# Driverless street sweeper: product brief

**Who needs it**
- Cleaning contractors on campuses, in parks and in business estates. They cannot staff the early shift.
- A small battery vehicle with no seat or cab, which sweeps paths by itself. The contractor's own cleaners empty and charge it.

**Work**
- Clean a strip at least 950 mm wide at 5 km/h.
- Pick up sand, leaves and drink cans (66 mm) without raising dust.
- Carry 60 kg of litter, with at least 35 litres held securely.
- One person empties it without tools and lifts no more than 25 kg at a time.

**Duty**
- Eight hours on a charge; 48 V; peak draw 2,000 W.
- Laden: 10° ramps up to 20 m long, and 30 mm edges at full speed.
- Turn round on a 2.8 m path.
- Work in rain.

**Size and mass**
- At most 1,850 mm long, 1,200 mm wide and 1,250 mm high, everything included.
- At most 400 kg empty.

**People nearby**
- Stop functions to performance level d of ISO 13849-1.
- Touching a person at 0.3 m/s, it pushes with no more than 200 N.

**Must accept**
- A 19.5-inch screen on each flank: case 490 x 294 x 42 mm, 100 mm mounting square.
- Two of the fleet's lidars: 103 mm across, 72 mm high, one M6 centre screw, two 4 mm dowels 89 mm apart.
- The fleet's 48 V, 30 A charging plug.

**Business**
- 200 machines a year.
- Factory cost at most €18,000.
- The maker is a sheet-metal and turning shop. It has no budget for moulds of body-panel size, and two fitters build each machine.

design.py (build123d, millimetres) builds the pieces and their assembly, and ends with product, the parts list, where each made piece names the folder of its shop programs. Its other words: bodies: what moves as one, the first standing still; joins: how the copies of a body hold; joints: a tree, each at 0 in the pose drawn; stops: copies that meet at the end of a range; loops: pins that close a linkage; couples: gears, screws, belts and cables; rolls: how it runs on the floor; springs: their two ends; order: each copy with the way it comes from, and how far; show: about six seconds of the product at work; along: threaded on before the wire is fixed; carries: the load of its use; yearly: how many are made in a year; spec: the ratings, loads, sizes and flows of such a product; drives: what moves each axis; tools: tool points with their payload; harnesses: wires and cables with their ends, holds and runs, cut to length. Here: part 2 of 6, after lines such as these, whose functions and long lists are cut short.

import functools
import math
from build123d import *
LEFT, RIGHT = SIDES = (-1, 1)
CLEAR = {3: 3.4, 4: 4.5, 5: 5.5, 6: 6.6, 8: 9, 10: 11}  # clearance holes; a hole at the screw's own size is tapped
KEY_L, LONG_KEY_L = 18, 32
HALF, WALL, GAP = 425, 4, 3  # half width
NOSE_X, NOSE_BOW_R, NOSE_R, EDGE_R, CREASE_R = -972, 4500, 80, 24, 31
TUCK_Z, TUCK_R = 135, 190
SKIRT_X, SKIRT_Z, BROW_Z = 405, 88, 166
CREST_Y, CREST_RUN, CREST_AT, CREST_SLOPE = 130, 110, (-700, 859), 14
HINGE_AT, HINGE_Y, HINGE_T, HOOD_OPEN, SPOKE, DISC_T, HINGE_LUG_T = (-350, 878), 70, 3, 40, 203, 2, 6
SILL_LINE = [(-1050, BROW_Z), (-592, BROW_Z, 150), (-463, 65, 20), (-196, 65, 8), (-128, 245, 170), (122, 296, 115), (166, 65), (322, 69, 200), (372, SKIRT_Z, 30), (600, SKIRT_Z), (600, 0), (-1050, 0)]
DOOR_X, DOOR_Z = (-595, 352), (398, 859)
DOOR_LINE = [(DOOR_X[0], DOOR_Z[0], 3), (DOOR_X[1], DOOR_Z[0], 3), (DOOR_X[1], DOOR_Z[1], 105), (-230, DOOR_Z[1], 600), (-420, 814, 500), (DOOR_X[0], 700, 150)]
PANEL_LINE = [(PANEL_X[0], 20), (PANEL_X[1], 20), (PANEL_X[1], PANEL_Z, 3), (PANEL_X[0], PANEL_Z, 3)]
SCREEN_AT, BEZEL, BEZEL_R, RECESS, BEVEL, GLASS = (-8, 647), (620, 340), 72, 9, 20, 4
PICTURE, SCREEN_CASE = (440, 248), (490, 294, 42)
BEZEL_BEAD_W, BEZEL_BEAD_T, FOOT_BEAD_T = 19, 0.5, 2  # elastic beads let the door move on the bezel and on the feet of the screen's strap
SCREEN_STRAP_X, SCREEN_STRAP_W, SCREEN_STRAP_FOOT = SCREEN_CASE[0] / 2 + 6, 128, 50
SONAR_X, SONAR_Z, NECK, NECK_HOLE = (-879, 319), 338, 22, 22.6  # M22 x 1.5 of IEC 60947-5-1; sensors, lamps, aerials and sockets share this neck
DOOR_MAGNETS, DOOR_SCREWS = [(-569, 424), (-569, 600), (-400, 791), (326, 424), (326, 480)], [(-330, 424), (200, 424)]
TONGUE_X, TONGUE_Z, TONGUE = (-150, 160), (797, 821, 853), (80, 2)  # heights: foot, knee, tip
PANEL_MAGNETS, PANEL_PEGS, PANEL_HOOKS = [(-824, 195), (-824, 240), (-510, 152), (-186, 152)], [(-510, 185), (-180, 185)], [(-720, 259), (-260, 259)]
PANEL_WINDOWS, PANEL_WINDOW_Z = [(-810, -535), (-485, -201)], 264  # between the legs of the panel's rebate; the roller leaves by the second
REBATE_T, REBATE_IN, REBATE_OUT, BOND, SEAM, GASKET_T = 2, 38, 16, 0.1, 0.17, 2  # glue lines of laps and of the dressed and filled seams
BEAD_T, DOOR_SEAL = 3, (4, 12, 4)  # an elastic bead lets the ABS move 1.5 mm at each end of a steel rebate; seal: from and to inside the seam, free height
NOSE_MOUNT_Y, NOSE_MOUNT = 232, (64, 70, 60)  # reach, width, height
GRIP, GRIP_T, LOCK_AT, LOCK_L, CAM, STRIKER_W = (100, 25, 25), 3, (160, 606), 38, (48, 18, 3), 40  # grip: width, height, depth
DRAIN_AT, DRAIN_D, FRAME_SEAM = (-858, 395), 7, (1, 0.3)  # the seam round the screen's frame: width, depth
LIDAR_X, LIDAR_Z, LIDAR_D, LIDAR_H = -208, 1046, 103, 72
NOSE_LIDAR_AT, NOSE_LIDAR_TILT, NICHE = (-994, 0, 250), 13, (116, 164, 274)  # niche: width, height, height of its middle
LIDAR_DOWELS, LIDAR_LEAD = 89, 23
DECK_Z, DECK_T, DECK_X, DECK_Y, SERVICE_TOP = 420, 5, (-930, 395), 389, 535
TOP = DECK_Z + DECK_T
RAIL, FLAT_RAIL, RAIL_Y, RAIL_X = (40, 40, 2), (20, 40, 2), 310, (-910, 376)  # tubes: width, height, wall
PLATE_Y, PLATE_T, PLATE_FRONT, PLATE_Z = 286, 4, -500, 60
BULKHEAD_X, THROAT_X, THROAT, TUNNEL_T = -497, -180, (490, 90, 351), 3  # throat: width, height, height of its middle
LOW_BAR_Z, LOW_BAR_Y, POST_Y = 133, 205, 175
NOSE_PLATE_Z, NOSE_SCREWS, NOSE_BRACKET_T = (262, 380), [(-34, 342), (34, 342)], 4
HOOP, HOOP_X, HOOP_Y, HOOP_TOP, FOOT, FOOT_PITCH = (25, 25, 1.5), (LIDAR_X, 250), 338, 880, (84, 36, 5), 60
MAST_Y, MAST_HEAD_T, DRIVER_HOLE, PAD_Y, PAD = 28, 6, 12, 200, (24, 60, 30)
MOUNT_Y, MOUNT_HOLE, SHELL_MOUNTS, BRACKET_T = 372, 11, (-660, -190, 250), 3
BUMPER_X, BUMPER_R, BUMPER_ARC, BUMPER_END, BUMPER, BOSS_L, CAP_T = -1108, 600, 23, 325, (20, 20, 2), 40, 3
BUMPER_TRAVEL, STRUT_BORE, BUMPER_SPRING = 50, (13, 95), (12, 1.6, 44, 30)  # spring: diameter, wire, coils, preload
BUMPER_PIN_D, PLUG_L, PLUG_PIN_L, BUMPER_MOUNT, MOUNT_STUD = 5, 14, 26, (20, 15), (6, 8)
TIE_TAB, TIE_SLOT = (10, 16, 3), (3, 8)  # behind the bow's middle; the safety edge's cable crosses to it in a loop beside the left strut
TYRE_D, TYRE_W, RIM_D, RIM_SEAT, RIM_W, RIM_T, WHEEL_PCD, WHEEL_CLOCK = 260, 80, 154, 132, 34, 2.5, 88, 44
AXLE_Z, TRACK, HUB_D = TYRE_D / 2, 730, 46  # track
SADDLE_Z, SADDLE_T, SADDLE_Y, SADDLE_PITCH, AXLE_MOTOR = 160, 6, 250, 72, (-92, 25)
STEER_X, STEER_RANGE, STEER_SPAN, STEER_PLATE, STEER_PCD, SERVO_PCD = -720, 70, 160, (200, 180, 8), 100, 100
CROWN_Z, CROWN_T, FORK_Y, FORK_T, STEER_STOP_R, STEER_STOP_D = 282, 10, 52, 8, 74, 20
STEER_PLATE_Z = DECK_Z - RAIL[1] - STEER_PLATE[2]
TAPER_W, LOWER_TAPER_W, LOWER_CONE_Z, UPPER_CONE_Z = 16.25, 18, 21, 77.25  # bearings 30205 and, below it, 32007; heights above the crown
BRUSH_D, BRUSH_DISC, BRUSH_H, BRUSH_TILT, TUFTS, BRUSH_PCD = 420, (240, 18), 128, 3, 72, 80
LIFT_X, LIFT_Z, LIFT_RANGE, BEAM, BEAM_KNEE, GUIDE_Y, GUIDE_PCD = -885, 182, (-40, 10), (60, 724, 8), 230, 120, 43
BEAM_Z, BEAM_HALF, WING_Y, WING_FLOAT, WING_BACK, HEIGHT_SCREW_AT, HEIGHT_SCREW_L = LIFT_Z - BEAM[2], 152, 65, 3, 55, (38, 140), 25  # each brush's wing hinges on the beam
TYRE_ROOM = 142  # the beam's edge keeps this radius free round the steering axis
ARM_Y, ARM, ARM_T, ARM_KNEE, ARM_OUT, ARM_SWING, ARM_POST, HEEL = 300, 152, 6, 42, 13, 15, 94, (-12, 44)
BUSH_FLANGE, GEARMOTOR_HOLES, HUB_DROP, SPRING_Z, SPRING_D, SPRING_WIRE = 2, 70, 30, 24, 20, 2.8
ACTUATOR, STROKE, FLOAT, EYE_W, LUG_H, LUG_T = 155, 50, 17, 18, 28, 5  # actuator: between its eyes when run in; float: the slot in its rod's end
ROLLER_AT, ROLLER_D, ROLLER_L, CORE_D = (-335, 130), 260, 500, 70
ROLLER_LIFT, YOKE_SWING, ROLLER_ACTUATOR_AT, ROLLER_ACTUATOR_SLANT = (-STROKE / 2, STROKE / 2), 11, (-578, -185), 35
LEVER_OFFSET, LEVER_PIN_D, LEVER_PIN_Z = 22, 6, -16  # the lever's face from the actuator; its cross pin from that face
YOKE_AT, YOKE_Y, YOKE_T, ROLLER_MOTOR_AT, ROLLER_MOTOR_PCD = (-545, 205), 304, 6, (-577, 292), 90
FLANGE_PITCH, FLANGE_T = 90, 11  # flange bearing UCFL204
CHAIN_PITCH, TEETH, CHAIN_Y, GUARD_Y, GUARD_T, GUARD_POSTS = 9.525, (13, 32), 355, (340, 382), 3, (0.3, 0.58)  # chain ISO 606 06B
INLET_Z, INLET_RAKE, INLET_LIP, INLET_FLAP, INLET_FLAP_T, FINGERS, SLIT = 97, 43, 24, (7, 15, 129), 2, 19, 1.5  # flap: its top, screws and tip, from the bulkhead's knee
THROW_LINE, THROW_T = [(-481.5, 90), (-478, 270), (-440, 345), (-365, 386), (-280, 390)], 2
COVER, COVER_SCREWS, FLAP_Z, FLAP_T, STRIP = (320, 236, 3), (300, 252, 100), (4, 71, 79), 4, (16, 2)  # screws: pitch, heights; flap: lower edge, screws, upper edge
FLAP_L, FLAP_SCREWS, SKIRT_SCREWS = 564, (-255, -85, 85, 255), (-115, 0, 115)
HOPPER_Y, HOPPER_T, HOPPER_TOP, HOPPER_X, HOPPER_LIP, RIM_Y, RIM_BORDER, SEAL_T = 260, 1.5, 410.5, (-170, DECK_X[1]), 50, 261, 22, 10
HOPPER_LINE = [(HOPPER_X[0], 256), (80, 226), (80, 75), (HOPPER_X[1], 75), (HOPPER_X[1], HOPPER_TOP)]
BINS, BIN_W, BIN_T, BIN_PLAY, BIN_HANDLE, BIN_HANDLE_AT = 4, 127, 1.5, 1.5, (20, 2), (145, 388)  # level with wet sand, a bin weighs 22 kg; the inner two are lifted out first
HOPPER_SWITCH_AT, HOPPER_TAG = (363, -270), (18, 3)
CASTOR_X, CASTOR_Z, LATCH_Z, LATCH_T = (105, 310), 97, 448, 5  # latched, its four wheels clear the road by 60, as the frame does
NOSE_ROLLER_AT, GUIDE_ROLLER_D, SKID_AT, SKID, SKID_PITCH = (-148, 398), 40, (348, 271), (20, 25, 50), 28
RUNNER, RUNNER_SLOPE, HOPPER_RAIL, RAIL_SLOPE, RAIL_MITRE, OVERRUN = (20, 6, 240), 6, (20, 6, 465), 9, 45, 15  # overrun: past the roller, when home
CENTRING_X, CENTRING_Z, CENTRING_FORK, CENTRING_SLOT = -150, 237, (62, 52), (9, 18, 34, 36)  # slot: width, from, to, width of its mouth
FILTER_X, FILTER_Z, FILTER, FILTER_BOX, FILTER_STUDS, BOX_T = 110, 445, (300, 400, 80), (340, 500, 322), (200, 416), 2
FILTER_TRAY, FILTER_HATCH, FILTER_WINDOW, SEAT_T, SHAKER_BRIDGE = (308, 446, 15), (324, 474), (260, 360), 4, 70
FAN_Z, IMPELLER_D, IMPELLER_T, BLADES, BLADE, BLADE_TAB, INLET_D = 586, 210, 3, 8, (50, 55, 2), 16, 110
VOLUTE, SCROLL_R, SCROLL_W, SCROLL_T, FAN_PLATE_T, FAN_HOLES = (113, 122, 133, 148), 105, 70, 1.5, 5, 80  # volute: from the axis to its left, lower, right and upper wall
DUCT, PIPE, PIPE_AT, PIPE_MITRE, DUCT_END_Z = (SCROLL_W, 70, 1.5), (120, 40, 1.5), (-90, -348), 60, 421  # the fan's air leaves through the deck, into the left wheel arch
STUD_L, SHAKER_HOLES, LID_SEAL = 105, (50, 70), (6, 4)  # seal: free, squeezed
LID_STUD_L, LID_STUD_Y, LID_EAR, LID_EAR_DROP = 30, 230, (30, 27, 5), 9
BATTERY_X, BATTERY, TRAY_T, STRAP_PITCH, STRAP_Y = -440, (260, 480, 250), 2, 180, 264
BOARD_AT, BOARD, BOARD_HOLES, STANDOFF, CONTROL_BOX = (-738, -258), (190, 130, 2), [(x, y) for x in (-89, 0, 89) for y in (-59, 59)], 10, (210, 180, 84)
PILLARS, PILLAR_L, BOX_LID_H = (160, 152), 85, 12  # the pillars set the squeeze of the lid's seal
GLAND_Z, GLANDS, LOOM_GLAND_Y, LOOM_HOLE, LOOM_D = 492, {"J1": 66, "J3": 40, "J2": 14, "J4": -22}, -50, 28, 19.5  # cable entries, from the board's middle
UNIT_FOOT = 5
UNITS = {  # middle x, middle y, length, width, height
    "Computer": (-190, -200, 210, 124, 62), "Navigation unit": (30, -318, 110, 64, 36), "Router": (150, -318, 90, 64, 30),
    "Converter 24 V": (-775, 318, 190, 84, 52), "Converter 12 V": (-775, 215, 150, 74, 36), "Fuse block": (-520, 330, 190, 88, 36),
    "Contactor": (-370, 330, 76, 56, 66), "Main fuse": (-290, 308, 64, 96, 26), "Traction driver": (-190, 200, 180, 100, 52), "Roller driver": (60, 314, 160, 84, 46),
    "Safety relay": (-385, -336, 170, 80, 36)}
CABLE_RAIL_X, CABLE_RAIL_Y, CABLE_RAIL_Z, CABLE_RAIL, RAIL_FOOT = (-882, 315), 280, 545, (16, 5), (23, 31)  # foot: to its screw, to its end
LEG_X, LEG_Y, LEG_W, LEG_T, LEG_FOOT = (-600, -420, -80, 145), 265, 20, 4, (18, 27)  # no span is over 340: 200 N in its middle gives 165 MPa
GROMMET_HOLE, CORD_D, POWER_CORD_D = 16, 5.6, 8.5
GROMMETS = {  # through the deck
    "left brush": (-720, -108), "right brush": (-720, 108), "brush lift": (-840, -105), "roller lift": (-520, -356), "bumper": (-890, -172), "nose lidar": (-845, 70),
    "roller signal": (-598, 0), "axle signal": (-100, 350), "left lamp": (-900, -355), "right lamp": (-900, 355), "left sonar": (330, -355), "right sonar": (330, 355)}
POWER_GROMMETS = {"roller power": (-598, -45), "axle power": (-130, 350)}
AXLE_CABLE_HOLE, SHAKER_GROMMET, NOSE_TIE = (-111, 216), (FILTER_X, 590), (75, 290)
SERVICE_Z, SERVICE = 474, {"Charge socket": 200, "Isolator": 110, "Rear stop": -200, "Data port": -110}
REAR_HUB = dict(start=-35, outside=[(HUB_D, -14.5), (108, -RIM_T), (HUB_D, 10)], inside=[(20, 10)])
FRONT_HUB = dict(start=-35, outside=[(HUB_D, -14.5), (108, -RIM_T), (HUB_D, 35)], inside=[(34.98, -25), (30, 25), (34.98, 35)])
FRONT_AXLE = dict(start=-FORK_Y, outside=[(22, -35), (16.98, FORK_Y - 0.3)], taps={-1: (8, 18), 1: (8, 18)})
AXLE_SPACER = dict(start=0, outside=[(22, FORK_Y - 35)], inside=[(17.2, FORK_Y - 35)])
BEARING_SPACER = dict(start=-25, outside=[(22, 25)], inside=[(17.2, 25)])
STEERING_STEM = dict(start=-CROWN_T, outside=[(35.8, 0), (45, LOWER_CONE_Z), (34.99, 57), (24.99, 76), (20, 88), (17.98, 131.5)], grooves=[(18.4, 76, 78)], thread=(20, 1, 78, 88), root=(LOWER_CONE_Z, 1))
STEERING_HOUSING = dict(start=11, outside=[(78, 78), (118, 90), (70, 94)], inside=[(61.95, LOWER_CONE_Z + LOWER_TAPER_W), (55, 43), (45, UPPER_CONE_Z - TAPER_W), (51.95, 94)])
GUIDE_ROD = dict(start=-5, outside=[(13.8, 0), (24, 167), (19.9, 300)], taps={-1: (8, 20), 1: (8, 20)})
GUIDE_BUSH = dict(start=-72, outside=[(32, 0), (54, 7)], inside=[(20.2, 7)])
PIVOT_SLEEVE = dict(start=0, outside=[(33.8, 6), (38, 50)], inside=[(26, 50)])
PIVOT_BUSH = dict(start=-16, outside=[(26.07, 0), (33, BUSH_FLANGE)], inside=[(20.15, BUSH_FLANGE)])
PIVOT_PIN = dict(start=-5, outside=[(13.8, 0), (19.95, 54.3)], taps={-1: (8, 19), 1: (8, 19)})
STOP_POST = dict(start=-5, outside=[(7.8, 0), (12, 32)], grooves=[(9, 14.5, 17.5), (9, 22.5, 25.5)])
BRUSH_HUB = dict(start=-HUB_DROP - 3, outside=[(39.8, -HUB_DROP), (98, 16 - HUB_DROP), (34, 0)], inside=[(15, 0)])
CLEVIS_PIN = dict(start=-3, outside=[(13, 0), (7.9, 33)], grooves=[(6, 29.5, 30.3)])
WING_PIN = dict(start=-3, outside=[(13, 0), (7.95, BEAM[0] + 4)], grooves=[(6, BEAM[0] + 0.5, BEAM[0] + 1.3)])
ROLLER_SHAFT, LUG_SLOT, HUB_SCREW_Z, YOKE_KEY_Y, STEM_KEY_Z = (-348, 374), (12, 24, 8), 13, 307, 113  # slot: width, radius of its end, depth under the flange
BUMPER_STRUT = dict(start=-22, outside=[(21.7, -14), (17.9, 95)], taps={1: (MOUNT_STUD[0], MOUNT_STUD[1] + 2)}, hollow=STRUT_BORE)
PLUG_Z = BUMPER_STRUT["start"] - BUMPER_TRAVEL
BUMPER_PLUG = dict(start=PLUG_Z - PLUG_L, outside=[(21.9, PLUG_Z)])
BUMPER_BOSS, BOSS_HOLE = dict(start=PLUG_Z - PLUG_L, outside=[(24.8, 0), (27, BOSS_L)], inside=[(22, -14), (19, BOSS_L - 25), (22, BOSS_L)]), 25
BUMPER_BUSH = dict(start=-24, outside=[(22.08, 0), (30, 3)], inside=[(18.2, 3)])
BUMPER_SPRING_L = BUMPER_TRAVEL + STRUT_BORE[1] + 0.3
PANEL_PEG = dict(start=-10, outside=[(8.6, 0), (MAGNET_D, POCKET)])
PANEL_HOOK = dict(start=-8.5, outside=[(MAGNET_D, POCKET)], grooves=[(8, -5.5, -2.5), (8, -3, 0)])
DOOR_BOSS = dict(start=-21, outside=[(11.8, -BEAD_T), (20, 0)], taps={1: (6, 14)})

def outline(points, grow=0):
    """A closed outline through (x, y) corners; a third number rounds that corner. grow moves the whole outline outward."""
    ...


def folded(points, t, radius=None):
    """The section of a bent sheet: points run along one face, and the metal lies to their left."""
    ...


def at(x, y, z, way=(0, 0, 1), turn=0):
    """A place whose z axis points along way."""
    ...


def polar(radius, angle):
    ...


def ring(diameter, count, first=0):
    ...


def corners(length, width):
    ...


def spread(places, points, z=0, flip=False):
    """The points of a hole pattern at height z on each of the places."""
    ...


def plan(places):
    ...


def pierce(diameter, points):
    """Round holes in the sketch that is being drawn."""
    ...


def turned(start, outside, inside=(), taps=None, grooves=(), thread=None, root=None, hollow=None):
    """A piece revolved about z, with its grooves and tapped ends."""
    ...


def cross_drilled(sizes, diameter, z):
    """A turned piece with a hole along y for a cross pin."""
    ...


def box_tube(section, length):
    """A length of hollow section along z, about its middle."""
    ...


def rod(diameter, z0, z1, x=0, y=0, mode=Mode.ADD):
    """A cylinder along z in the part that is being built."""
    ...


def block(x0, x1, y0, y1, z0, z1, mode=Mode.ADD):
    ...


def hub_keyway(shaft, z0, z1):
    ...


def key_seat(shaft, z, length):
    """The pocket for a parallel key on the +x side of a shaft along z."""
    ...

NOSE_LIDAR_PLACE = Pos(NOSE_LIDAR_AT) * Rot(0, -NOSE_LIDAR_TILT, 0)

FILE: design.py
# ---------------------------------------------------------------- where the mechanisms lie
UP, DOWN, AFT, FORE = (0, 0, 1), (0, 0, -1), (1, 0, 0), (-1, 0, 0)
HERE = [Location()]


def outward(x, y, z, turn=0):
    """A place on the left and one on the right, with z pointing out of the vehicle."""
    return [at(x, side * y, z, (0, side, 0), turn) for side in SIDES]


def on_yoke(point):
    return point[0] - YOKE_AT[0], point[1] - YOKE_AT[1]


def swung(point, angle):
    return tuple(Vector(point).rotate(Axis.Z, angle))[:2]


REAR_WHEELS = outward(0, TRACK / 2, AXLE_Z, WHEEL_CLOCK)
FRONT_WHEEL = at(STEER_X, 0, AXLE_Z, (0, -1, 0))
WHEELS = [*REAR_WHEELS, FRONT_WHEEL]
CROWN = Pos(STEER_X, 0, CROWN_Z)
STEER_STOPS = [polar(STEER_STOP_R, side * (STEER_RANGE + 13)) for side in SIDES]
BEAM_ENDS = [Pos(LIFT_X, side * BEAM_KNEE, LIFT_Z) * Rot(-side * BRUSH_TILT, 0, 0) * Pos(0, side * (ARM_Y - BEAM_KNEE), 0) for side in SIDES]
ARMS = [end * Rot(0, 0, side * ARM_OUT) for side, end in zip(SIDES, BEAM_ENDS)]
ARM_BEND = Pos(ARM_KNEE, 0, 0) * Rot(0, -BRUSH_TILT, 0) * Pos(-ARM_KNEE, 0, 0)
ARM_ENDS = [arm * Pos(0, 0, BUSH_FLANGE) * ARM_BEND * Pos(0, 0, -BUSH_FLANGE) for arm in ARMS]
BRUSHES = [end * Pos(ARM, 0, 0) for end in ARM_ENDS]
POST_R = STOP_POST["outside"][1][0] / 2
OUT_STOPS = [arm * Pos(HEEL[0] + POST_R, -side * HEEL[1], 0) for side, arm in zip(SIDES, ARMS)]
IN_STOPS = [arm * Pos(*swung((HEEL[0] + POST_R, side * HEEL[1]), -side * ARM_SWING), 0) for side, arm in zip(SIDES, ARMS)]
SPRING_ENDS = [((stop * Pos(0, 0, SPRING_Z)).position, (arm * Pos(ARM_POST, 0, SPRING_Z)).position) for stop, arm in zip(IN_STOPS, ARM_ENDS)]
SPRING_L = (SPRING_ENDS[0][1] - SPRING_ENDS[0][0]).length - 2 * POST_R
GUIDES = [Pos(LIFT_X, side * GUIDE_Y, BEAM_Z) for side in SIDES]
WING_HINGES = [Pos(LIFT_X, side * WING_Y, LIFT_Z + LUG_H) for side in SIDES]
WING_PINS = [hinge * at(-BEAM[0] / 2, 0, 0, AFT, -90) for hinge in WING_HINGES]
WING_ROOT = BEAM[0] / 2 - 2 * LUG_T - 0.3
HEIGHT_NUTS = [end * Pos(HEIGHT_SCREW_AT[0], side * (HEIGHT_SCREW_AT[1] - ARM_Y), 0) for side, end in zip(SIDES, BEAM_ENDS)]
ROLLER_EYE = Pos(*ROLLER_ACTUATOR_AT, DECK_Z - LUG_H)
EYES = [Pos(LIFT_X, 0, DECK_Z - LUG_H), ROLLER_EYE, Pos(LIFT_X, 0, LIFT_Z + LUG_H)]
ACTUATORS = [EYES[0], ROLLER_EYE * Rot(0, ROLLER_ACTUATOR_SLANT, 0)]
RAMS = [EYES[2] * Pos(0, 0, FLOAT), ACTUATORS[1] * Pos(0, 0, ROLLER_LIFT[0] - ACTUATOR)]  # the beam hangs in the far end of its slot, the lever bears on the near end
LEVER = at(YOKE_AT[0], ROLLER_ACTUATOR_AT[1] - LEVER_OFFSET, YOKE_AT[1], (0, 1, 0))
ROLLER, YOKE = at(ROLLER_AT[0], 0, ROLLER_AT[1], (0, 1, 0)), at(YOKE_AT[0], 0, YOKE_AT[1], (0, 1, 0))
ROLLER_MOTOR = at(ROLLER_MOTOR_AT[0], YOKE_Y, ROLLER_MOTOR_AT[1], (0, 1, 0))
ROLLER_HUBS = outward(ROLLER_AT[0], ROLLER_L / 2, ROLLER_AT[1])
ROLLER_BEARINGS = [place * Rot(0, 0, -side * YOKE_SWING) for side, place in zip(SIDES, outward(ROLLER_AT[0], YOKE_Y + YOKE_T, ROLLER_AT[1]))]
ROLLER_KEYS = (-ROLLER_L / 2 - 13, ROLLER_L / 2 + 13, CHAIN_Y + 8)
CHAIN_SPAN = math.dist(ROLLER_AT, ROLLER_MOTOR_AT)
CHAIN_SLOPE = math.degrees(math.atan2(ROLLER_MOTOR_AT[1] - ROLLER_AT[1], ROLLER_AT[0] - ROLLER_MOTOR_AT[0]))
CHAIN_LINE = ROLLER_MOTOR * Pos(0, 0, -YOKE_Y) * Rot(0, 0, CHAIN_SLOPE)
SPROCKETS = [ROLLER_MOTOR * Pos(0, 0, CHAIN_Y - YOKE_Y), ROLLER * Pos(0, 0, CHAIN_Y)]
GUARD_POST_PLACES = [CHAIN_LINE * Pos(share * CHAIN_SPAN, 0, YOKE_Y + YOKE_T) for share in GUARD_POSTS]
COVER_Z = PLATE_Z + 2 + COVER[1] / 2
COVER_HOLES = [(ROLLER_AT[0] + end * COVER_SCREWS[0] / 2, COVER_SCREWS[1]) for end in SIDES] + [(ROLLER_AT[0] + COVER_SCREWS[0] / 2, COVER_SCREWS[2])]
MOTOR_HOLES = ring(ROLLER_MOTOR_PCD, 4, 45 + CHAIN_SLOPE)
INLET_KNEE = Pos(BULKHEAD_X, 0, INLET_Z) * Rot(0, -INLET_RAKE, 0)
INLET, REAR_FLAP = INLET_KNEE * at(0, 0, -INLET_FLAP[1], FORE, 180), at(THROAT_X + TUNNEL_T, 0, FLAP_Z[1], AFT)
SKIRTS = [at(ROLLER_AT[0], side * (PLATE_Y + PLATE_T + COVER[2]), FLAP_Z[1], (0, side, 0), 90 + 90 * side) for side in SIDES]
STUB_HOLES = [*((x, CASTOR_Z) for x in CASTOR_X), NOSE_ROLLER_AT]
CASTORS = [place for x, z in STUB_HOLES for place in outward(x, HOPPER_Y, z)]
SHELF_WAY = (Vector(HOPPER_LINE[1]) - Vector(HOPPER_LINE[0])).normalized()
CENTRING_PIN = at(CENTRING_X, 0, HOPPER_LINE[0][1] + (CENTRING_X - HOPPER_X[0]) * SHELF_WAY.Y / SHELF_WAY.X, (SHELF_WAY.Y, 0, -SHELF_WAY.X))
DOWNHILL = Vector(1, 0, 0).rotate(Axis.Y, RUNNER_SLOPE)
SLIDEWAY = at(NOSE_ROLLER_AT[0], 0, NOSE_ROLLER_AT[1], DOWNHILL) * Pos(0, -GUIDE_ROLLER_D / 2, RUNNER[2] / 2 - OVERRUN)
SKIDWAY = at(SKID_AT[0], 0, SKID_AT[1], Vector(AFT).rotate(Axis.Y, RAIL_SLOPE))
RAILWAY = SKIDWAY * Pos(0, 0, SKID[2] / 2 - HOPPER_RAIL[2] / 2)
SKID_HOLES = [(p.X, p.Z) for p in ((SKIDWAY * Pos(0, -SKID[1] / 2, end * SKID_PITCH / 2)).position for end in SIDES)]
BIN_PLACES = [Pos(0, (k - (BINS - 1) / 2) * (BIN_W + BIN_PLAY), 0) for k in range(BINS)]
HOPPER_SWITCH = at(*HOPPER_SWITCH_AT, DECK_Z, DOWN)
HOPPER_OUT = HOPPER_X[1] - HOPPER_X[0]
FAN_WALL_X = FILTER_X - FILTER_BOX[0] / 2 - FAN_PLATE_T
FAN = at(FAN_WALL_X - SCROLL_W, 0, FAN_Z, AFT)
SCROLL_HOLES = [(9 - VOLUTE[0], 9 - VOLUTE[1]), (VOLUTE[2] - 9, 9 - VOLUTE[1]), (VOLUTE[2] - 9, VOLUTE[3] - 9), (-VOLUTE[0] - 9, VOLUTE[3] - DUCT[1] - 12)]
DUCT_KNEE = Vector(*PIPE_AT, FAN_Z + VOLUTE[3] + SCROLL_T - DUCT[1] / 2)
DUCT_END = Vector(FAN_WALL_X - SCROLL_W / 2, PIPE_AT[1] + SCROLL_T / math.sin(math.radians(PIPE_MITRE)), DUCT_KNEE.Z)
DUCT_RUN, DUCT_DROP = -DUCT_END.Y - VOLUTE[0] - SCROLL_T, DUCT_KNEE.Z - DUCT_END_Z
LID_EARS = [Pos(FILTER_X, side * LID_STUD_Y, TOP + FILTER_BOX[2] - LID_EAR_DROP) * Rot(0, 0, 90 - 90 * side) for side in SIDES]
LID_Z = TOP + FILTER_BOX[2] + LID_SEAL[1]
FEET = [Pos(x, side * HOOP_Y, TOP) for x in HOOP_X for side in SIDES]
LIDARS = [Pos(LIDAR_X, 0, LIDAR_Z), NOSE_LIDAR_PLACE]
DOWELS = [(side * LIDAR_DOWELS / 2, 0) for side in SIDES]
SERVICE_PLACES = {name: at(DECK_X[1], y, SERVICE_Z, AFT) for name, y in SERVICE.items()}
LATCH = at(DECK_X[1], 0, LATCH_Z, AFT)
SCREENS = [at(SCREEN_AT[0], side * (HALF - RECESS + BEZEL_BEAD_T), SCREEN_AT[1], (0, side, 0), 90 + 90 * side) for side in SIDES]
HINGE_STOPS = [swung((36, 12 + POST_R), SPOKE), swung((36, -12 - POST_R), SPOKE - HOOD_OPEN)]
BOSSES = [at(DECK_X[0] - FLAT_RAIL[0], side * POST_Y, LOW_BAR_Z, FORE) for side in SIDES]
STRUT_ENDS = [boss * Pos(0, 0, BUMPER_STRUT["outside"][-1][1]) for boss in BOSSES]
STUB_MITRE = math.degrees(math.asin(POST_Y / (BUMPER_R - BUMPER[0] / 2)))
BOW_STUB_L = round(STRUT_ENDS[0].position.X - BUMPER_MOUNT[1] - (BUMPER_X + BUMPER_R - polar(BUMPER_R - BUMPER[0] / 2, STUB_MITRE)[0]) - 0.15, 1)
BOW_ENDS = [Pos(BUMPER_X + BUMPER_R, 0, LOW_BAR_Z) * Rot(0, 0, -side * BUMPER_ARC) * at(-BUMPER_R, side * BUMPER_END, 0, (0, side, 0)) for side in SIDES]


def unit_holes(name):
    _, _, length, width, _ = UNITS[name]
    return corners(length - 12, width - 20)


UNIT_SCREWS = [Pos(x + u, y + v, TOP + UNIT_FOOT) for name, (x, y, *_) in UNITS.items() for u, v in unit_holes(name)]
RAIL_RELIEFS = [(y - math.copysign(RAIL_Y, y), RAIL[1] / 2, x - sum(RAIL_X) / 2) for x, y, _ in (screw.position for screw in UNIT_SCREWS) if abs(abs(y) - RAIL_Y) < RAIL[0] / 2]
BOX_HOLES = corners(*PILLARS)
BOX_SCREWS = spread([Pos(*BOARD_AT, TOP)], BOX_HOLES, TRAY_T)
GLAND_PLACES = {ref: at(BOARD_AT[0] + x, BOARD_AT[1] + CONTROL_BOX[1] / 2 - TRAY_T, GLAND_Z, (0, 1, 0)) for ref, x in GLANDS.items()}
LOOM_GLAND = at(BOARD_AT[0] + CONTROL_BOX[0] / 2 - TRAY_T, BOARD_AT[1] + LOOM_GLAND_Y, GLAND_Z - 6, AFT)
BOX_LID = Pos(*BOARD_AT, TOP + 2 * TRAY_T + PILLAR_L) * Rot(180, 0, 0)
FOOT_SCREWS = spread(FEET, [(side * FOOT_PITCH / 2, 0) for side in SIDES], FOOT[2])
STRAP_SCREWS = spread([Pos(BATTERY_X, 0, TOP)], corners(STRAP_PITCH, 2 * STRAP_Y), TRAY_T)
RAIL_SCREWS = [Pos(x + end * RAIL_FOOT[0], side * CABLE_RAIL_Y, TOP + CABLE_RAIL[1]) for side in SIDES for end, x in zip(SIDES, CABLE_RAIL_X)]
LEGS = [Pos(x, side * LEG_Y, TOP) for side in SIDES for x in LEG_X]
RAIL_SCREWS += spread(LEGS, [(LEG_FOOT[0], 0)], LEG_T)
GUIDE_SCREWS = spread(GUIDES, ring(GUIDE_PCD, 4, 45), TOP + GUIDE_BUSH["outside"][-1][1] - BEAM_Z)
MOUNTS = [at(x, side * MOUNT_Y, DECK_Z, DOWN) for side in SIDES for x in SHELL_MOUNTS]
ACROSS, MIDDLE, RAIL_Z, LUG_FACE = (0, 1, 0), [(0, 0)], DECK_Z - RAIL[1] / 2, HINGE_Y - HINGE_T - DISC_T
SERVO, CLAMP, SEAT = Pos(STEER_X, 0, DECK_Z - RAIL[1]), Pos(FILTER_X, 0, FILTER_Z - BOX_T), Pos(FILTER_X, 0, FILTER_Z + FILTER[2])
STEERING_BEARINGS = [CROWN * Pos(0, 0, LOWER_CONE_Z), CROWN * Pos(0, 0, UPPER_CONE_Z) * Rot(180, 0, 0)]
FAN_MOTOR_PLACE = FAN * Pos(0, 0, -FAN_PLATE_T) * Rot(180, 0, 0)
PIN_ENDS = spread(GUIDES + BEAM_ENDS, MIDDLE, -BEAM[2], True) + spread(GUIDES, MIDDLE, GUIDE_ROD["outside"][-1][1]) + spread(BEAM_ENDS, MIDDLE, PIVOT_PIN["outside"][-1][1])
SHAFT_ENDS = spread(BRUSHES, MIDDLE, BRUSH_HUB["start"], True) + spread([FAN], MIDDLE, 30)
CLEVISES = [eye * at(0, side * (EYE_W / 2 + 0.5 + LUG_T), 0, (0, -side, 0)) for eye, side in zip(EYES, (LEFT, LEFT, LEFT))]
STUD = at(RAMS[1].position.X, LEVER.position.Y, RAMS[1].position.Z, ACROSS)
HINGES = outward(HINGE_AT[0], HINGE_Y, HINGE_AT[1])


def upright(y):
    """Both places of a plate that is drawn as seen from the left."""
    return [Pos(0, side * y, 0) * Rot(90, 0, 0) for side in SIDES]


def behind_flanks(points, gap=BOND):
    return [at(x, side * (HALF - WALL - gap), z, (0, side, 0)) for side in SIDES for x, z in points]


def behind_nose(y, z):
    """A place on the inside of the bowed nose, with x pointing into the body."""
    radius = NOSE_BOW_R - WALL - 2 * BOND
    return Pos(NOSE_X + NOSE_BOW_R, 0, z) * Rot(0, 0, -math.degrees(math.asin(y / radius))) * Pos(-radius, 0, 0)


NOSE_MOUNTS = [behind_nose(side * NOSE_MOUNT_Y, TOP) * Pos(NOSE_MOUNT[0], 0, 0) for side in SIDES]


# ---------------------------------------------------------------- what holds the skin
def make_shell_bracket():
    reach = HALF - WALL - BOND - MOUNT_Y
    with BuildPart() as bracket:
        extrude(Plane.YZ * folded([(reach, -104), (reach, -56), (22, BRACKET_T), (-12, BRACKET_T)], BRACKET_T), 30, both=True)
        Hole(CLEAR[6] / 2, 5)
    return bracket.part


def make_nose_bracket():
    reach, width, height = NOSE_MOUNT
    with BuildPart() as bracket:
        extrude(Plane.XZ * folded([(-reach, height), (-reach, 0), (12, 0)], BRACKET_T), width / 2, both=True)
        with BuildSketch():
            SlotCenterToCenter(4, CLEAR[5])
        extrude(amount=BRACKET_T, mode=Mode.SUBTRACT)
    return bracket.part


def make_door_tongue():
    """Bonded over the screen, it hooks the door's top behind the rebate. y points out of the body."""
    (foot, knee, tip), (width, t) = TONGUE_Z, TONGUE
    with BuildPart() as tongue:
        extrude(Plane.YZ * folded([(0, foot), (0, knee), (RECESS - BEAD_T - REBATE_T - BOND, tip)], t), width / 2, both=True)
    return tongue.part


def door_band(outside, inside, t):
    """A flat band along the door's seam, between two offsets from it; it ends where the flank turns into the roof."""
    outer, inner = outline(DOOR_LINE, outside), outline(DOOR_LINE, inside)
    with BuildPart() as band:
        with BuildSketch():
            add(outer)
            add(inner, mode=Mode.SUBTRACT)
            Rectangle(2000, 2 * (DOOR_Z[1] + 7), mode=Mode.INTERSECT)
        extrude(amount=t / 2, both=True)
    return band.part


def make_door_rebate():
    band = door_band(REBATE_OUT, -REBATE_IN, REBATE_T)
    with BuildPart() as rebate:
        add(band)
        with BuildSketch():
            with Locations(SCREEN_AT):
                RectangleRounded(BEZEL[0] + 2 * BEVEL + 14, BEZEL[1] + 2 * BEVEL + 14, BEZEL_R + BEVEL + 7)
            with Locations(DOOR_SCREWS):
                Circle(6)
        extrude(amount=REBATE_T, both=True, mode=Mode.SUBTRACT)
    return rebate.part


def make_door_boss():
    return turned(**DOOR_BOSS)


def make_panel_rebate():
    """The panel hooks behind its top strip; its legs back the panel down to the tuck, and take the pegs and magnets."""
    outer, sill = outline(PANEL_LINE, REBATE_OUT), outline(SILL_LINE, 5)
    windows = [outline([(x0, 0), (x1, 0), (x1, PANEL_WINDOW_Z, 30), (x0, PANEL_WINDOW_Z, 30)]) for x0, x1 in PANEL_WINDOWS]
    with BuildPart() as rebate:
        with BuildSketch():
            add(outer)
            add([*windows, sill], mode=Mode.SUBTRACT)
            Rectangle(2000, 2 * TUCK_Z, mode=Mode.SUBTRACT)
            pierce(9.6, PANEL_PEGS[:1])
            with Locations(PANEL_PEGS[1]):
                SlotCenterToCenter(4, 9.6, mode=Mode.SUBTRACT)
        extrude(amount=REBATE_T / 2, both=True)
    return rebate.part


def make_panel_hook():
    return turned(**PANEL_HOOK)


def make_panel_peg():
    return turned(**PANEL_PEG)


def bezel_blank():
    with BuildPart() as bezel:
        with BuildSketch():
            RectangleRounded(*BEZEL, BEZEL_R)
            RectangleRounded(*PICTURE, 2, mode=Mode.SUBTRACT)
        extrude(amount=GLASS)
    return bezel.part


def frame_line(grow=0):
    x, y = SCREEN_CASE[0] / 2, SCREEN_CASE[1] / 2
    return outline([(-x, -y, 4), (x, -y, 4), (x, y, 4), (-x, y, 4)], grow)


def make_screen_bezel():
    width, depth = FRAME_SEAM
    blank, seam = bezel_blank(), frame_line(width / 2) - frame_line(-width / 2)
    with BuildPart() as bezel:
        add(blank)
        extrude(Pos(0, 0, GLASS) * seam, depth, both=True, mode=Mode.SUBTRACT)
    return bezel.part


def make_bezel_bead():
    with BuildPart() as bead:
        with BuildSketch():
            RectangleRounded(*BEZEL, BEZEL_R)
            offset(amount=-BEZEL_BEAD_W, mode=Mode.SUBTRACT)
        extrude(amount=-BEZEL_BEAD_T)
    return bead.part


def make_foot_bead():
    """It covers the flat of one foot of the screen's strap."""
    half = SCREEN_STRAP_FOOT / 2 - TRAY_T
    with BuildPart() as bead:
        block(-half, half, -SCREEN_STRAP_W / 2, SCREEN_STRAP_W / 2, -FOOT_BEAD_T, 0)
    return bead.part


def make_screen_gasket():
    return window_frame(SCREEN_CASE[0] - 6, SCREEN_CASE[1] - 6, 14, GASKET_T)


def make_screen_strap():
    half, tip, back, foot = SCREEN_STRAP_X, SCREEN_STRAP_X + SCREEN_STRAP_FOOT, -SCREEN_CASE[2], -BEZEL_BEAD_T - WALL - FOOT_BEAD_T
    with BuildPart() as strap:
        extrude(Plane.XZ * folded([(tip, foot), (half, foot), (half, back), (-half, back), (-half, foot), (-tip, foot)], TRAY_T), SCREEN_STRAP_W / 2, both=True)
        with Locations([(x, y, back) for x, y in corners(100, 100)]):  # VESA 100
            Hole(CLEAR[4] / 2, 5)
    return strap.part


def make_hood_hinge():
    """Two goosenecks bent down from a foot that is bonded under the hood's crest."""
    crest = Pos(CREST_AT[0] - HINGE_AT[0], 0, CREST_AT[1] - HINGE_AT[1]) * Rot(0, -CREST_SLOPE, 0) * Pos(110, 0, -WALL - BOND)
    under = lambda x, depth, *radius: ((crest * Pos(x, 0, -depth)).position.X, (crest * Pos(x, 0, -depth)).position.Z, *radius)
    spoke = lambda along, across, radius: (*swung((along, across), SPOKE), radius)
    neck = outline([under(-50, 10), under(-50, 26, 8), spoke(104, 12, 30), spoke(-14, 12, 11), spoke(-14, -12, 11), spoke(94, -12, 12), under(50, 22, 6), under(50, 10)])
    foot = crest * (Plane.YZ * folded([(HINGE_Y, -10), (HINGE_Y, 0), (-HINGE_Y, 0), (-HINGE_Y, -10)], HINGE_T))
    with BuildPart() as hinge:
        extrude(foot, 50, both=True)
        for side in SIDES:
            extrude(Plane.XZ.offset(side * (HINGE_Y - HINGE_T / 2)) * neck, HINGE_T / 2, both=True)
        with Locations(Plane.XZ):
            Hole(8.3 / 2, HINGE_Y + 1)
    return hinge.part


def make_hood_grip():
    """A cup behind the notch in the nose: fingers reach under the hood's edge, and rain runs back out."""
    width, height, depth = GRIP
    with BuildPart() as cup:
        block(0, depth + GRIP_T, -width / 2 - GRIP_T, width / 2 + GRIP_T, -height - GRIP_T, 0)
        block(0, GRIP_T, -width / 2 - 15, width / 2 + 15, -height - 9, 0)
        with BuildSketch(Plane.YZ):
            RectangleRounded(width, 2 * height, 8)
        extrude(amount=depth, mode=Mode.SUBTRACT)
        rod(2 * (NOSE_BOW_R - WALL), -2 * height, height, NOSE_BOW_R - WALL + BOND, mode=Mode.INTERSECT)
    return cup.part


def make_hood_striker():
    """Bonded inside the hood's front; the lock's cam turns in over its foot. The origin lies at the height of the lock."""
    foot = -CAM[1] / 2 - 1 - BRACKET_T
    with BuildPart() as striker:
        extrude(Plane.XZ * folded([(0, 106), (0, 56), (28, 28), (28, foot), (50, foot)], BRACKET_T), STRIKER_W / 2, both=True)
    return striker.part


def make_hinge_lug():
    reach, top = HOOP_X[0] - HOOP[0] / 2 - HINGE_AT[0], HOOP_TOP - HINGE_AT[1]
    shape = outline([(reach, top - 2), (10, 18, 40), (-22, 39, 10), (-42, 39, 10), (-42, -43, 10), (-15, -43, 20), (reach, top - HOOP[1] + 2)])
    with BuildPart() as lug:
        with BuildSketch():
            add(shape)
            pierce(8.3, [(0, 0)])
            pierce(8.1, HINGE_STOPS)
        extrude(amount=HINGE_LUG_T / 2, both=True)
    return lug.part


def make_friction_disc():
    with BuildPart() as disc:
        with BuildSketch():
            Circle(14)
            pierce(8.3, [(0, 0)])
        extrude(amount=DISC_T)
    return disc.part


def lidar_holes():
    Hole(CLEAR[6] / 2, 8)
    with Locations(DOWELS):
        Hole(2, 8)
    with Locations((LIDAR_LEAD, 0)):
        Hole(9, 8)


def make_lidar_bracket():
    back = DECK_X[0] - TUNNEL_T - NOSE_BRACKET_T - NOSE_LIDAR_AT[0]
    corner, top = (back, back * math.tan(math.radians(NOSE_LIDAR_TILT))), NOSE_SCREWS[0][1] + 10 - NOSE_LIDAR_AT[2]
    seat = Rot(0, -NOSE_LIDAR_TILT, 0)
    with BuildPart() as bracket:
        extrude(Plane.XZ * folded([(back, top), corner, polar(-53, NOSE_LIDAR_TILT)], NOSE_BRACKET_T), 46, both=True)
        fillet(bracket.edges().filter_by(seat.z_axis).group_by(Axis.X)[0], 40)
        with Locations(seat):
            lidar_holes()
        with Locations([at(back, y, z - NOSE_LIDAR_AT[2], AFT) for y, z in NOSE_SCREWS]):
            Hole(CLEAR[6] / 2, 6)
    return bracket.part

# ---------------------------------------------------------------- frame
def make_deck():
    """The deck, with the service panel bent up from its rear edge."""
    with BuildPart() as deck:
        extrude(Plane.XZ * folded([(DECK_X[0], DECK_Z), (DECK_X[1], DECK_Z), (DECK_X[1], SERVICE_TOP)], DECK_T), DECK_Y, both=True)
        with BuildSketch(Plane.XY.offset(DECK_Z)):
            with Locations((FILTER_X, 0)):
                RectangleRounded(*FILTER_HATCH, 10)
            with Locations((STEER_X, 0)):
                RectangleRounded(110, 110, 10)
            with Locations(PIPE_AT):
                RectangleRounded(PIPE[0] + 3, PIPE[1] + 3, 3)
            for diameter, points in ((5, plan(UNIT_SCREWS + BOX_SCREWS + GUIDE_SCREWS + FOOT_SCREWS + STRAP_SCREWS + RAIL_SCREWS + NOSE_MOUNTS)), (NECK_HOLE, [HOPPER_SWITCH_AT]),
                                     (MOUNT_HOLE, plan(MOUNTS)), (32.4, plan(GUIDES)), (GROMMET_HOLE, (GROMMETS | POWER_GROMMETS).values())):
                with Locations(list(points)):
                    Circle(diameter / 2)
        extrude(amount=DECK_T, mode=Mode.SUBTRACT)
        with Locations(*SERVICE_PLACES.values()):
            Hole(NECK_HOLE / 2, 5)
        with Locations(LATCH):
            Hole(8.3 / 2, 5)
    return deck.part


def make_frame_rail():
    with BuildPart() as rail:
        add(box_tube(RAIL, RAIL_X[1] - RAIL_X[0]))
        with Locations([at(*place, ACROSS) for place in RAIL_RELIEFS]):  # room for the tips of screws in the deck
            Hole(CLEAR[6] / 2, 2 * RAIL[2])
    return rail.part


def make_cross_member():
    return box_tube(RAIL, 2 * RAIL_Y - RAIL[0])


def make_front_member():
    return box_tube(FLAT_RAIL, 2 * RAIL_Y + RAIL[0])


def make_front_post():
    return box_tube(FLAT_RAIL, DECK_Z - LOW_BAR_Z - FLAT_RAIL[1] / 2)


def make_low_bar():
    with BuildPart() as bar:
        add(box_tube(FLAT_RAIL, 2 * LOW_BAR_Y))
        with Locations([at(0, 0, side * POST_Y, AFT) for side in SIDES]):
            Hole(BOSS_HOLE / 2, FLAT_RAIL[0])
    return bar.part


def make_side_plate():
    """Wall of the roller tunnel and the hopper bay, with an ear for the yoke and openings for roller and axle."""
    (px, pz), (rx, rz), room = YOKE_AT, ROLLER_AT, ROLLER_D / 2 + 5
    shape = outline([(PLATE_FRONT, DECK_Z), (PLATE_FRONT, pz + 30, 10), (px - 30, pz + 30, 28), (px - 30, pz - 28, 28), (PLATE_FRONT, pz - 40, 10), (PLATE_FRONT, PLATE_Z),
                     (rx - room, PLATE_Z), (rx - room, rz + room, room - 5), (rx + room, rz + room, room - 5), (rx + room, PLATE_Z),
                     (-27, PLATE_Z), (-27, AXLE_Z + 27, 25), (27, AXLE_Z + 27, 25), (27, PLATE_Z), (70, PLATE_Z, 20), (110, SKIRT_Z + 12, 20), (RAIL_X[1], SKIRT_Z + 12, 20), (RAIL_X[1], DECK_Z)])
    with BuildPart() as plate:
        with BuildSketch():
            add(shape)
            pierce(34, [YOKE_AT, AXLE_CABLE_HOLE])
            pierce(5, COVER_HOLES)
            pierce(CLEAR[6], SKID_HOLES)
        extrude(amount=PLATE_T / 2, both=True)
    return plate.part


def make_bulkhead():
    """Its foot is bent aft, and carries the inlet flap; a can lying down passes under it."""
    lip = (INLET_KNEE * Pos(0, 0, -INLET_LIP)).position
    with BuildPart() as wall:
        extrude(Plane.XZ * folded([(BULKHEAD_X, DECK_Z), (BULKHEAD_X, INLET_Z), (lip.X, lip.Z)], TUNNEL_T), PLATE_Y, both=True)
        with Locations(spread([INLET], [(y, 0) for y in FLAP_SCREWS])):
            Hole(5 / 2, 5)
    return wall.part


def make_throat_wall():
    with BuildPart() as wall:
        with BuildSketch():
            with Locations((0, (PLATE_Z + DECK_Z) / 2)):
                Rectangle(2 * PLATE_Y, DECK_Z - PLATE_Z)
            pierce(CLEAR[5], [(y, FLAP_Z[1]) for y in FLAP_SCREWS])
            with Locations((0, THROAT[2])):
                RectangleRounded(*THROAT[:2], 10, mode=Mode.SUBTRACT)
        extrude(amount=TUNNEL_T)
    return wall.part


def make_throw_plate():
    """It takes over from the inlet flap, and turns what the tufts fling up over the roller and into the throat. It stands 100 off the core, so that a can passes."""
    with BuildPart() as plate:
        extrude(Plane.XZ * folded(THROW_LINE, THROW_T, 4), PLATE_Y, both=True)
    return plate.part


def make_nose_plate():
    with BuildPart() as plate:
        with BuildSketch():
            with Locations((0, sum(NOSE_PLATE_Z) / 2)):
                Rectangle(2 * POST_Y - FLAT_RAIL[1], NOSE_PLATE_Z[1] - NOSE_PLATE_Z[0])
            pierce(CLEAR[6], NOSE_SCREWS)
            pierce(7, [(NOSE_TIE[0] + side * 8, NOSE_TIE[1]) for side in SIDES])
        extrude(amount=TUNNEL_T)
    return plate.part


def make_axle_saddle():
    reach = PLATE_Y - SADDLE_Y
    with BuildPart() as saddle:
        extrude(Plane.YZ * folded([(-20, 0), (reach, 0), (reach, 70)], SADDLE_T, 8), 52, both=True)
        with Locations([(end * SADDLE_PITCH / 2, 0) for end in SIDES]):
            Hole(CLEAR[10] / 2, 8)
    return saddle.part


def make_steering_plate():
    with BuildPart() as plate:
        with BuildSketch():
            RectangleRounded(STEER_PLATE[0] - 16, STEER_PLATE[1], 10)
            pierce(70.3, [(0, 0)])
            pierce(8, ring(STEER_PCD, 4))
            pierce(6, ring(SERVO_PCD, 4, 45))
            pierce(8.1, STEER_STOPS)
        extrude(amount=STEER_PLATE[2])
    return plate.part


def make_hopper_runner():
    with BuildPart() as runner:
        Box(*RUNNER)
    return runner.part


def make_hoop_post():
    return box_tube(HOOP, HOOP_TOP - HOOP[1] - TOP - FOOT[2])


def make_hoop_beam():
    with BuildPart() as beam:
        add(box_tube(HOOP, 2 * HOOP_Y + HOOP[0]))
        with Locations(Plane.XZ):  # lets a driver through to the lidar's screw
            Hole(DRIVER_HOLE / 2, HOOP[1])
    return beam.part


def make_hoop_rail():
    return box_tube(HOOP, HOOP_X[1] - HOOP_X[0] - HOOP[0])


def make_mast():
    return box_tube(HOOP, LIDAR_Z - MAST_HEAD_T - HOOP_TOP)


def make_mast_head():
    with BuildPart() as head:
        rod(LIDAR_D + 1, -MAST_HEAD_T, 0)
        lidar_holes()
    return head.part


def make_hoop_foot():
    with BuildPart() as foot:
        with BuildSketch():
            RectangleRounded(*FOOT[:2], 6)
            pierce(CLEAR[5], [(k * FOOT_PITCH / 2, 0) for k in (-1, 0, 1)])  # the middle one vents the post
        extrude(amount=FOOT[2])
    return foot.part


def make_roof_pad():
    with BuildPart() as pad:
        with BuildSketch():
            RectangleRounded(*PAD[1:], 2)
        extrude(amount=PAD[0] / 2, both=True)
    return pad.part


def bumper_sweep(section):
    """A section (x rearward, y up) swept along the bumper's bow, which has its apex at the origin."""
    with BuildPart() as bow:
        with BuildLine() as path:
            arc = CenterArc((BUMPER_R, 0), BUMPER_R, 180 - BUMPER_ARC, 2 * BUMPER_ARC)
            Line(arc @ 0, arc @ 0 - (arc % 0) * BUMPER_END)
            Line(arc @ 1, arc @ 1 + (arc % 1) * BUMPER_END)
        start = Plane(arc @ 0 - (arc % 0) * BUMPER_END, Vector(BUMPER_R, 0) - arc @ 0, arc % 0)
        sweep(start * section, path.wire())
    return bow.part


def make_bumper_bow():
    width, height, wall = BUMPER
    with BuildSketch() as section:
        RectangleRounded(width, height, 2 * wall)
        RectangleRounded(width - 2 * wall, height - 2 * wall, wall, mode=Mode.SUBTRACT)
    return bumper_sweep(section.sketch)


def make_bumper_boss():
    """A cylinder through the low bar: the strut slides in a bush at its mouth, and by its collar in the greased bore behind."""
    return cross_drilled(BUMPER_BOSS, BUMPER_PIN_D, PLUG_Z - PLUG_L / 2)


def make_bumper_plug():
    return cross_drilled(BUMPER_PLUG, BUMPER_PIN_D, PLUG_Z - PLUG_L / 2)


def make_bumper_bush():
    return turned(**BUMPER_BUSH)


def make_bumper_spring():
    diameter, wire, *_ = BUMPER_SPRING
    return make_ring(diameter - 2 * wire, diameter, BUMPER_SPRING_L)


def make_bumper_strut():
    return turned(**BUMPER_STRUT)


def make_bumper_mount():
    """A rubber bobbin between strut and bow: a knock on one end drives one strut in alone, and neither jams. The strut is turned onto its stud, with thread lock."""
    (diameter, height), (size, length) = BUMPER_MOUNT, MOUNT_STUD
    with BuildPart() as mount:
        rod(diameter, 0, height)
        rod(size, -length, height + length)
    return mount.part


def make_tie_tab():
    length, width, t = TIE_TAB
    with BuildPart() as tab:
        with BuildSketch():
            add(outline([(0, -width / 2), (length, -width / 2, 3), (length, width / 2, 3), (0, width / 2)]))
            with Locations((length / 2, 0)):
                SlotOverall(TIE_SLOT[1], TIE_SLOT[0], rotation=90, mode=Mode.SUBTRACT)
        extrude(amount=t / 2, both=True)
    return tab.part


def make_bow_stub():
    with BuildPart() as stub:
        add(make_ring(MOUNT_STUD[0], BUMPER_MOUNT[0], 2 * BOW_STUB_L))
        split(bisect_by=Plane(Pos(0, 0, BOW_STUB_L) * Rot(0, STUB_MITRE, 0)), keep=Keep.BOTTOM)
    return stub.part


# ---------------------------------------------------------------- wheels and steering
def rim_section():
    return folded([(HUB_D / 2 + 0.2, 0), (RIM_SEAT / 2 - 2, 0), (RIM_SEAT / 2, RIM_W - RIM_T - 1), (RIM_D / 2, RIM_W - RIM_T)], RIM_T, 4)


def make_rim_half():
    """One dish of a split rim; two of them clamp the tyre."""
    with BuildPart() as rim:
        revolve(Plane.XZ * rim_section())
        with Locations(ring(WHEEL_PCD, 6)):
            Hole(CLEAR[8] / 2, 5)
    return rim.part


def make_rear_hub():
    with BuildPart() as hub:
        add(turned(**REAR_HUB))
        with Locations(ring(WHEEL_PCD, 6)):
            Hole(4, 20)
        hub_keyway(20, -40, 15)
    return hub.part


def make_front_hub():
    with BuildPart() as hub:
        add(turned(**FRONT_HUB))
        with Locations(ring(WHEEL_PCD, 6)):
            Hole(4, 20)
    return hub.part


def make_front_axle():
    return turned(**FRONT_AXLE)


def make_axle_spacer():
    return turned(**AXLE_SPACER)


def make_bearing_spacer():
    return turned(**BEARING_SPACER)


def make_fork_leg():
    high = CROWN_Z - CROWN_T - AXLE_Z
    shape = outline([(-38, high), (-22, -22, 20), (22, -22, 20), (38, high)])
    with BuildPart() as leg:
        with BuildSketch():
            add(shape)
            pierce(8.3, [(0, 0)])
        extrude(amount=FORK_T)
    return leg.part


def make_fork_crown():
    wide, tab = FORK_Y + FORK_T + 9, STEER_STOP_R + 16
    shape = outline([(-46, -wide, 8), (46, -wide, 8), (tab, -16, 10), (tab, 16, 10), (46, wide, 8), (-46, wide, 8)])
    with BuildPart() as crown:
        with BuildSketch():
            add(shape)
            pierce(36, [(0, 0)])
        extrude(amount=-CROWN_T)
    return crown.part


def make_steering_stop():
    with BuildPart() as stop:
        rod(STEER_STOP_D, 0, STEER_PLATE_Z - CROWN_Z - 12)
    return stop.part


def make_steering_stem():
    with BuildPart() as stem:
        add(turned(**STEERING_STEM))
        key_seat(18, STEM_KEY_Z, LONG_KEY_L)
    return stem.part


def make_steering_housing():
    with BuildPart() as housing:
        add(turned(**STEERING_HOUSING))
        with Locations(ring(STEER_PCD, 4)):
            Hole(CLEAR[8] / 2, 100)
    return housing.part


# ---------------------------------------------------------------- side brushes
def make_lift_beam():
    """It carries the guide rods and the wings' hinges; its ends reach aft under the height screws, and its middle is hollowed for the front tyre."""
    width, _, t = BEAM
    half = [(-width / 2, BEAM_HALF, 5), (WING_BACK, BEAM_HALF, 5), (WING_BACK, GUIDE_Y, 10), (width / 2, GUIDE_Y - 28, 10)]
    with BuildPart() as beam:
        with BuildSketch():
            add(outline(half + [(x, -y, r) for x, y, r in half[::-1]]))
            pierce(14, [(0, side * GUIDE_Y) for side in SIDES])
            pierce(2 * TYRE_ROOM, [(STEER_X - LIFT_X, 0)])
        extrude(amount=-t)
    return beam.part


def make_lift_wing():
    """It slopes down from its hinge, which tilts the brush toward the kerb, and a hump lifts it alone. Its notch clears the bumper's boss.
    The origin lies at the brush arm's pivot."""
    half, end, t = BEAM[0] / 2, BEAM[1] / 2, BEAM[2]
    root, neck = WING_Y - 21, WING_Y + 23
    shape = outline([(-WING_ROOT, root), (WING_ROOT, root), (WING_ROOT, neck, 2), (half + 8, neck, 5), (WING_BACK, GUIDE_Y, 10), (WING_BACK, BEAM_KNEE, 10), (half, BEAM_KNEE + 30, 10), (half, end, 5), (-half, end, 5),
                     (-half, POST_Y + 21, 5), (22, POST_Y + 21, 6), (22, POST_Y - 23, 6), (-half, POST_Y - 23, 5), (-half, neck, 4), (-WING_ROOT, neck, 2)])
    to_own = BEAM_ENDS[1].inverse()
    with BuildPart() as wing:
        with BuildSketch():
            add(Pos(0, -ARM_Y) * shape)
            pierce(14, MIDDLE)
            pierce(33, [(0, GUIDE_Y - ARM_Y - 1)])
            pierce(8, plan([to_own * HEIGHT_NUTS[1]]))
            pierce(8.1, plan([to_own * OUT_STOPS[1], to_own * IN_STOPS[1]]))
        extrude(amount=t / 2, both=True)
    return wing.part


def make_wing_pin():
    return turned(**WING_PIN)


def make_guide_rod():
    return turned(**GUIDE_ROD)


def make_guide_bush():
    with BuildPart() as bush:
        add(turned(**GUIDE_BUSH))
        with Locations(ring(GUIDE_PCD, 4, 45)):
            Hole(CLEAR[5] / 2, 10)
    return bush.part


def make_actuator_lug(height=LUG_H):
    shape = outline([(-19, -height), (19, -height), (10, 11, 9), (-10, 11, 9)])
    with BuildPart() as lug:
        with BuildSketch():
            add(shape)
            pierce(8.2, [(0, 0)])
        extrude(amount=LUG_T / 2, both=True)
    return lug.part


def make_beam_lug():
    return make_actuator_lug(LIFT_Z + LUG_H - BEAM_Z)


def make_clevis_pin():
    return turned(**CLEVIS_PIN)


def make_brush_arm():
    """Its two heels meet the posts on the wing at either end of the swing. Its bend tips the brush nose down,
    so that only the part of the rim that moves inward sweeps."""
    half = [(-27, HEEL[1] + 9, 5), (HEEL[0], HEEL[1] + 9, 3), (HEEL[0], 26, 5), (60, 26, 30), (ARM - 46, 46, 15), (ARM + 46, 46, 12)]
    shape = outline(half + [(x, -y, r) for x, y, r in half[::-1]])
    with BuildSketch() as blank:
        add(shape)
        pierce(34, [(0, 0)])
        pierce(8.1, [(ARM_POST, 0)])
        pierce(40.3, [(ARM, 0)])
        pierce(6, [(ARM + x, y) for x, y in corners(GEARMOTOR_HOLES, GEARMOTOR_HOLES)])
    heel, end = blank.sketch.split(Plane.YZ.offset(ARM_KNEE - 8), Keep.BOTTOM), blank.sketch.split(Plane.YZ.offset(ARM_KNEE + 8))
    run, rise = polar(8, BRUSH_TILT)
    with BuildPart() as arm:
        extrude(heel, ARM_T)
        extrude(Plane.XZ * folded([(ARM_KNEE - 8, 0), (ARM_KNEE, 0), (ARM_KNEE + run, rise)], ARM_T, 10), 26, both=True)
        extrude(ARM_BEND * end, ARM_T)
    return arm.part


def make_pivot_sleeve():
    return turned(**PIVOT_SLEEVE)


def make_pivot_bush():
    return turned(**PIVOT_BUSH)


def make_pivot_pin():
    return turned(**PIVOT_PIN)


def make_stop_post():
    return turned(**STOP_POST)


def make_arm_spring():
    with BuildPart() as spring:
        rod(SPRING_D, 0, SPRING_L)
        rod(SPRING_D - 2 * SPRING_WIRE, 0, SPRING_L, mode=Mode.SUBTRACT)
    return spring.part


def make_brush_hub():
    with BuildPart() as hub:
        add(turned(**BRUSH_HUB))
        with Locations(ring(BRUSH_PCD, 3)):
            Hole(4, HUB_DROP + 1)
        hub_keyway(15, BRUSH_HUB["start"] - 1, 1)
    return hub.part


# ---------------------------------------------------------------- roller
def yoke_holes():
    x, z = on_yoke(ROLLER_AT)
    pierce(36, [(0, 0)])
    pierce(24, [(x, z)])
    pierce(CLEAR[10], [(x + u, z + v) for u, v in ring(FLANGE_PITCH, 2, YOKE_SWING)])
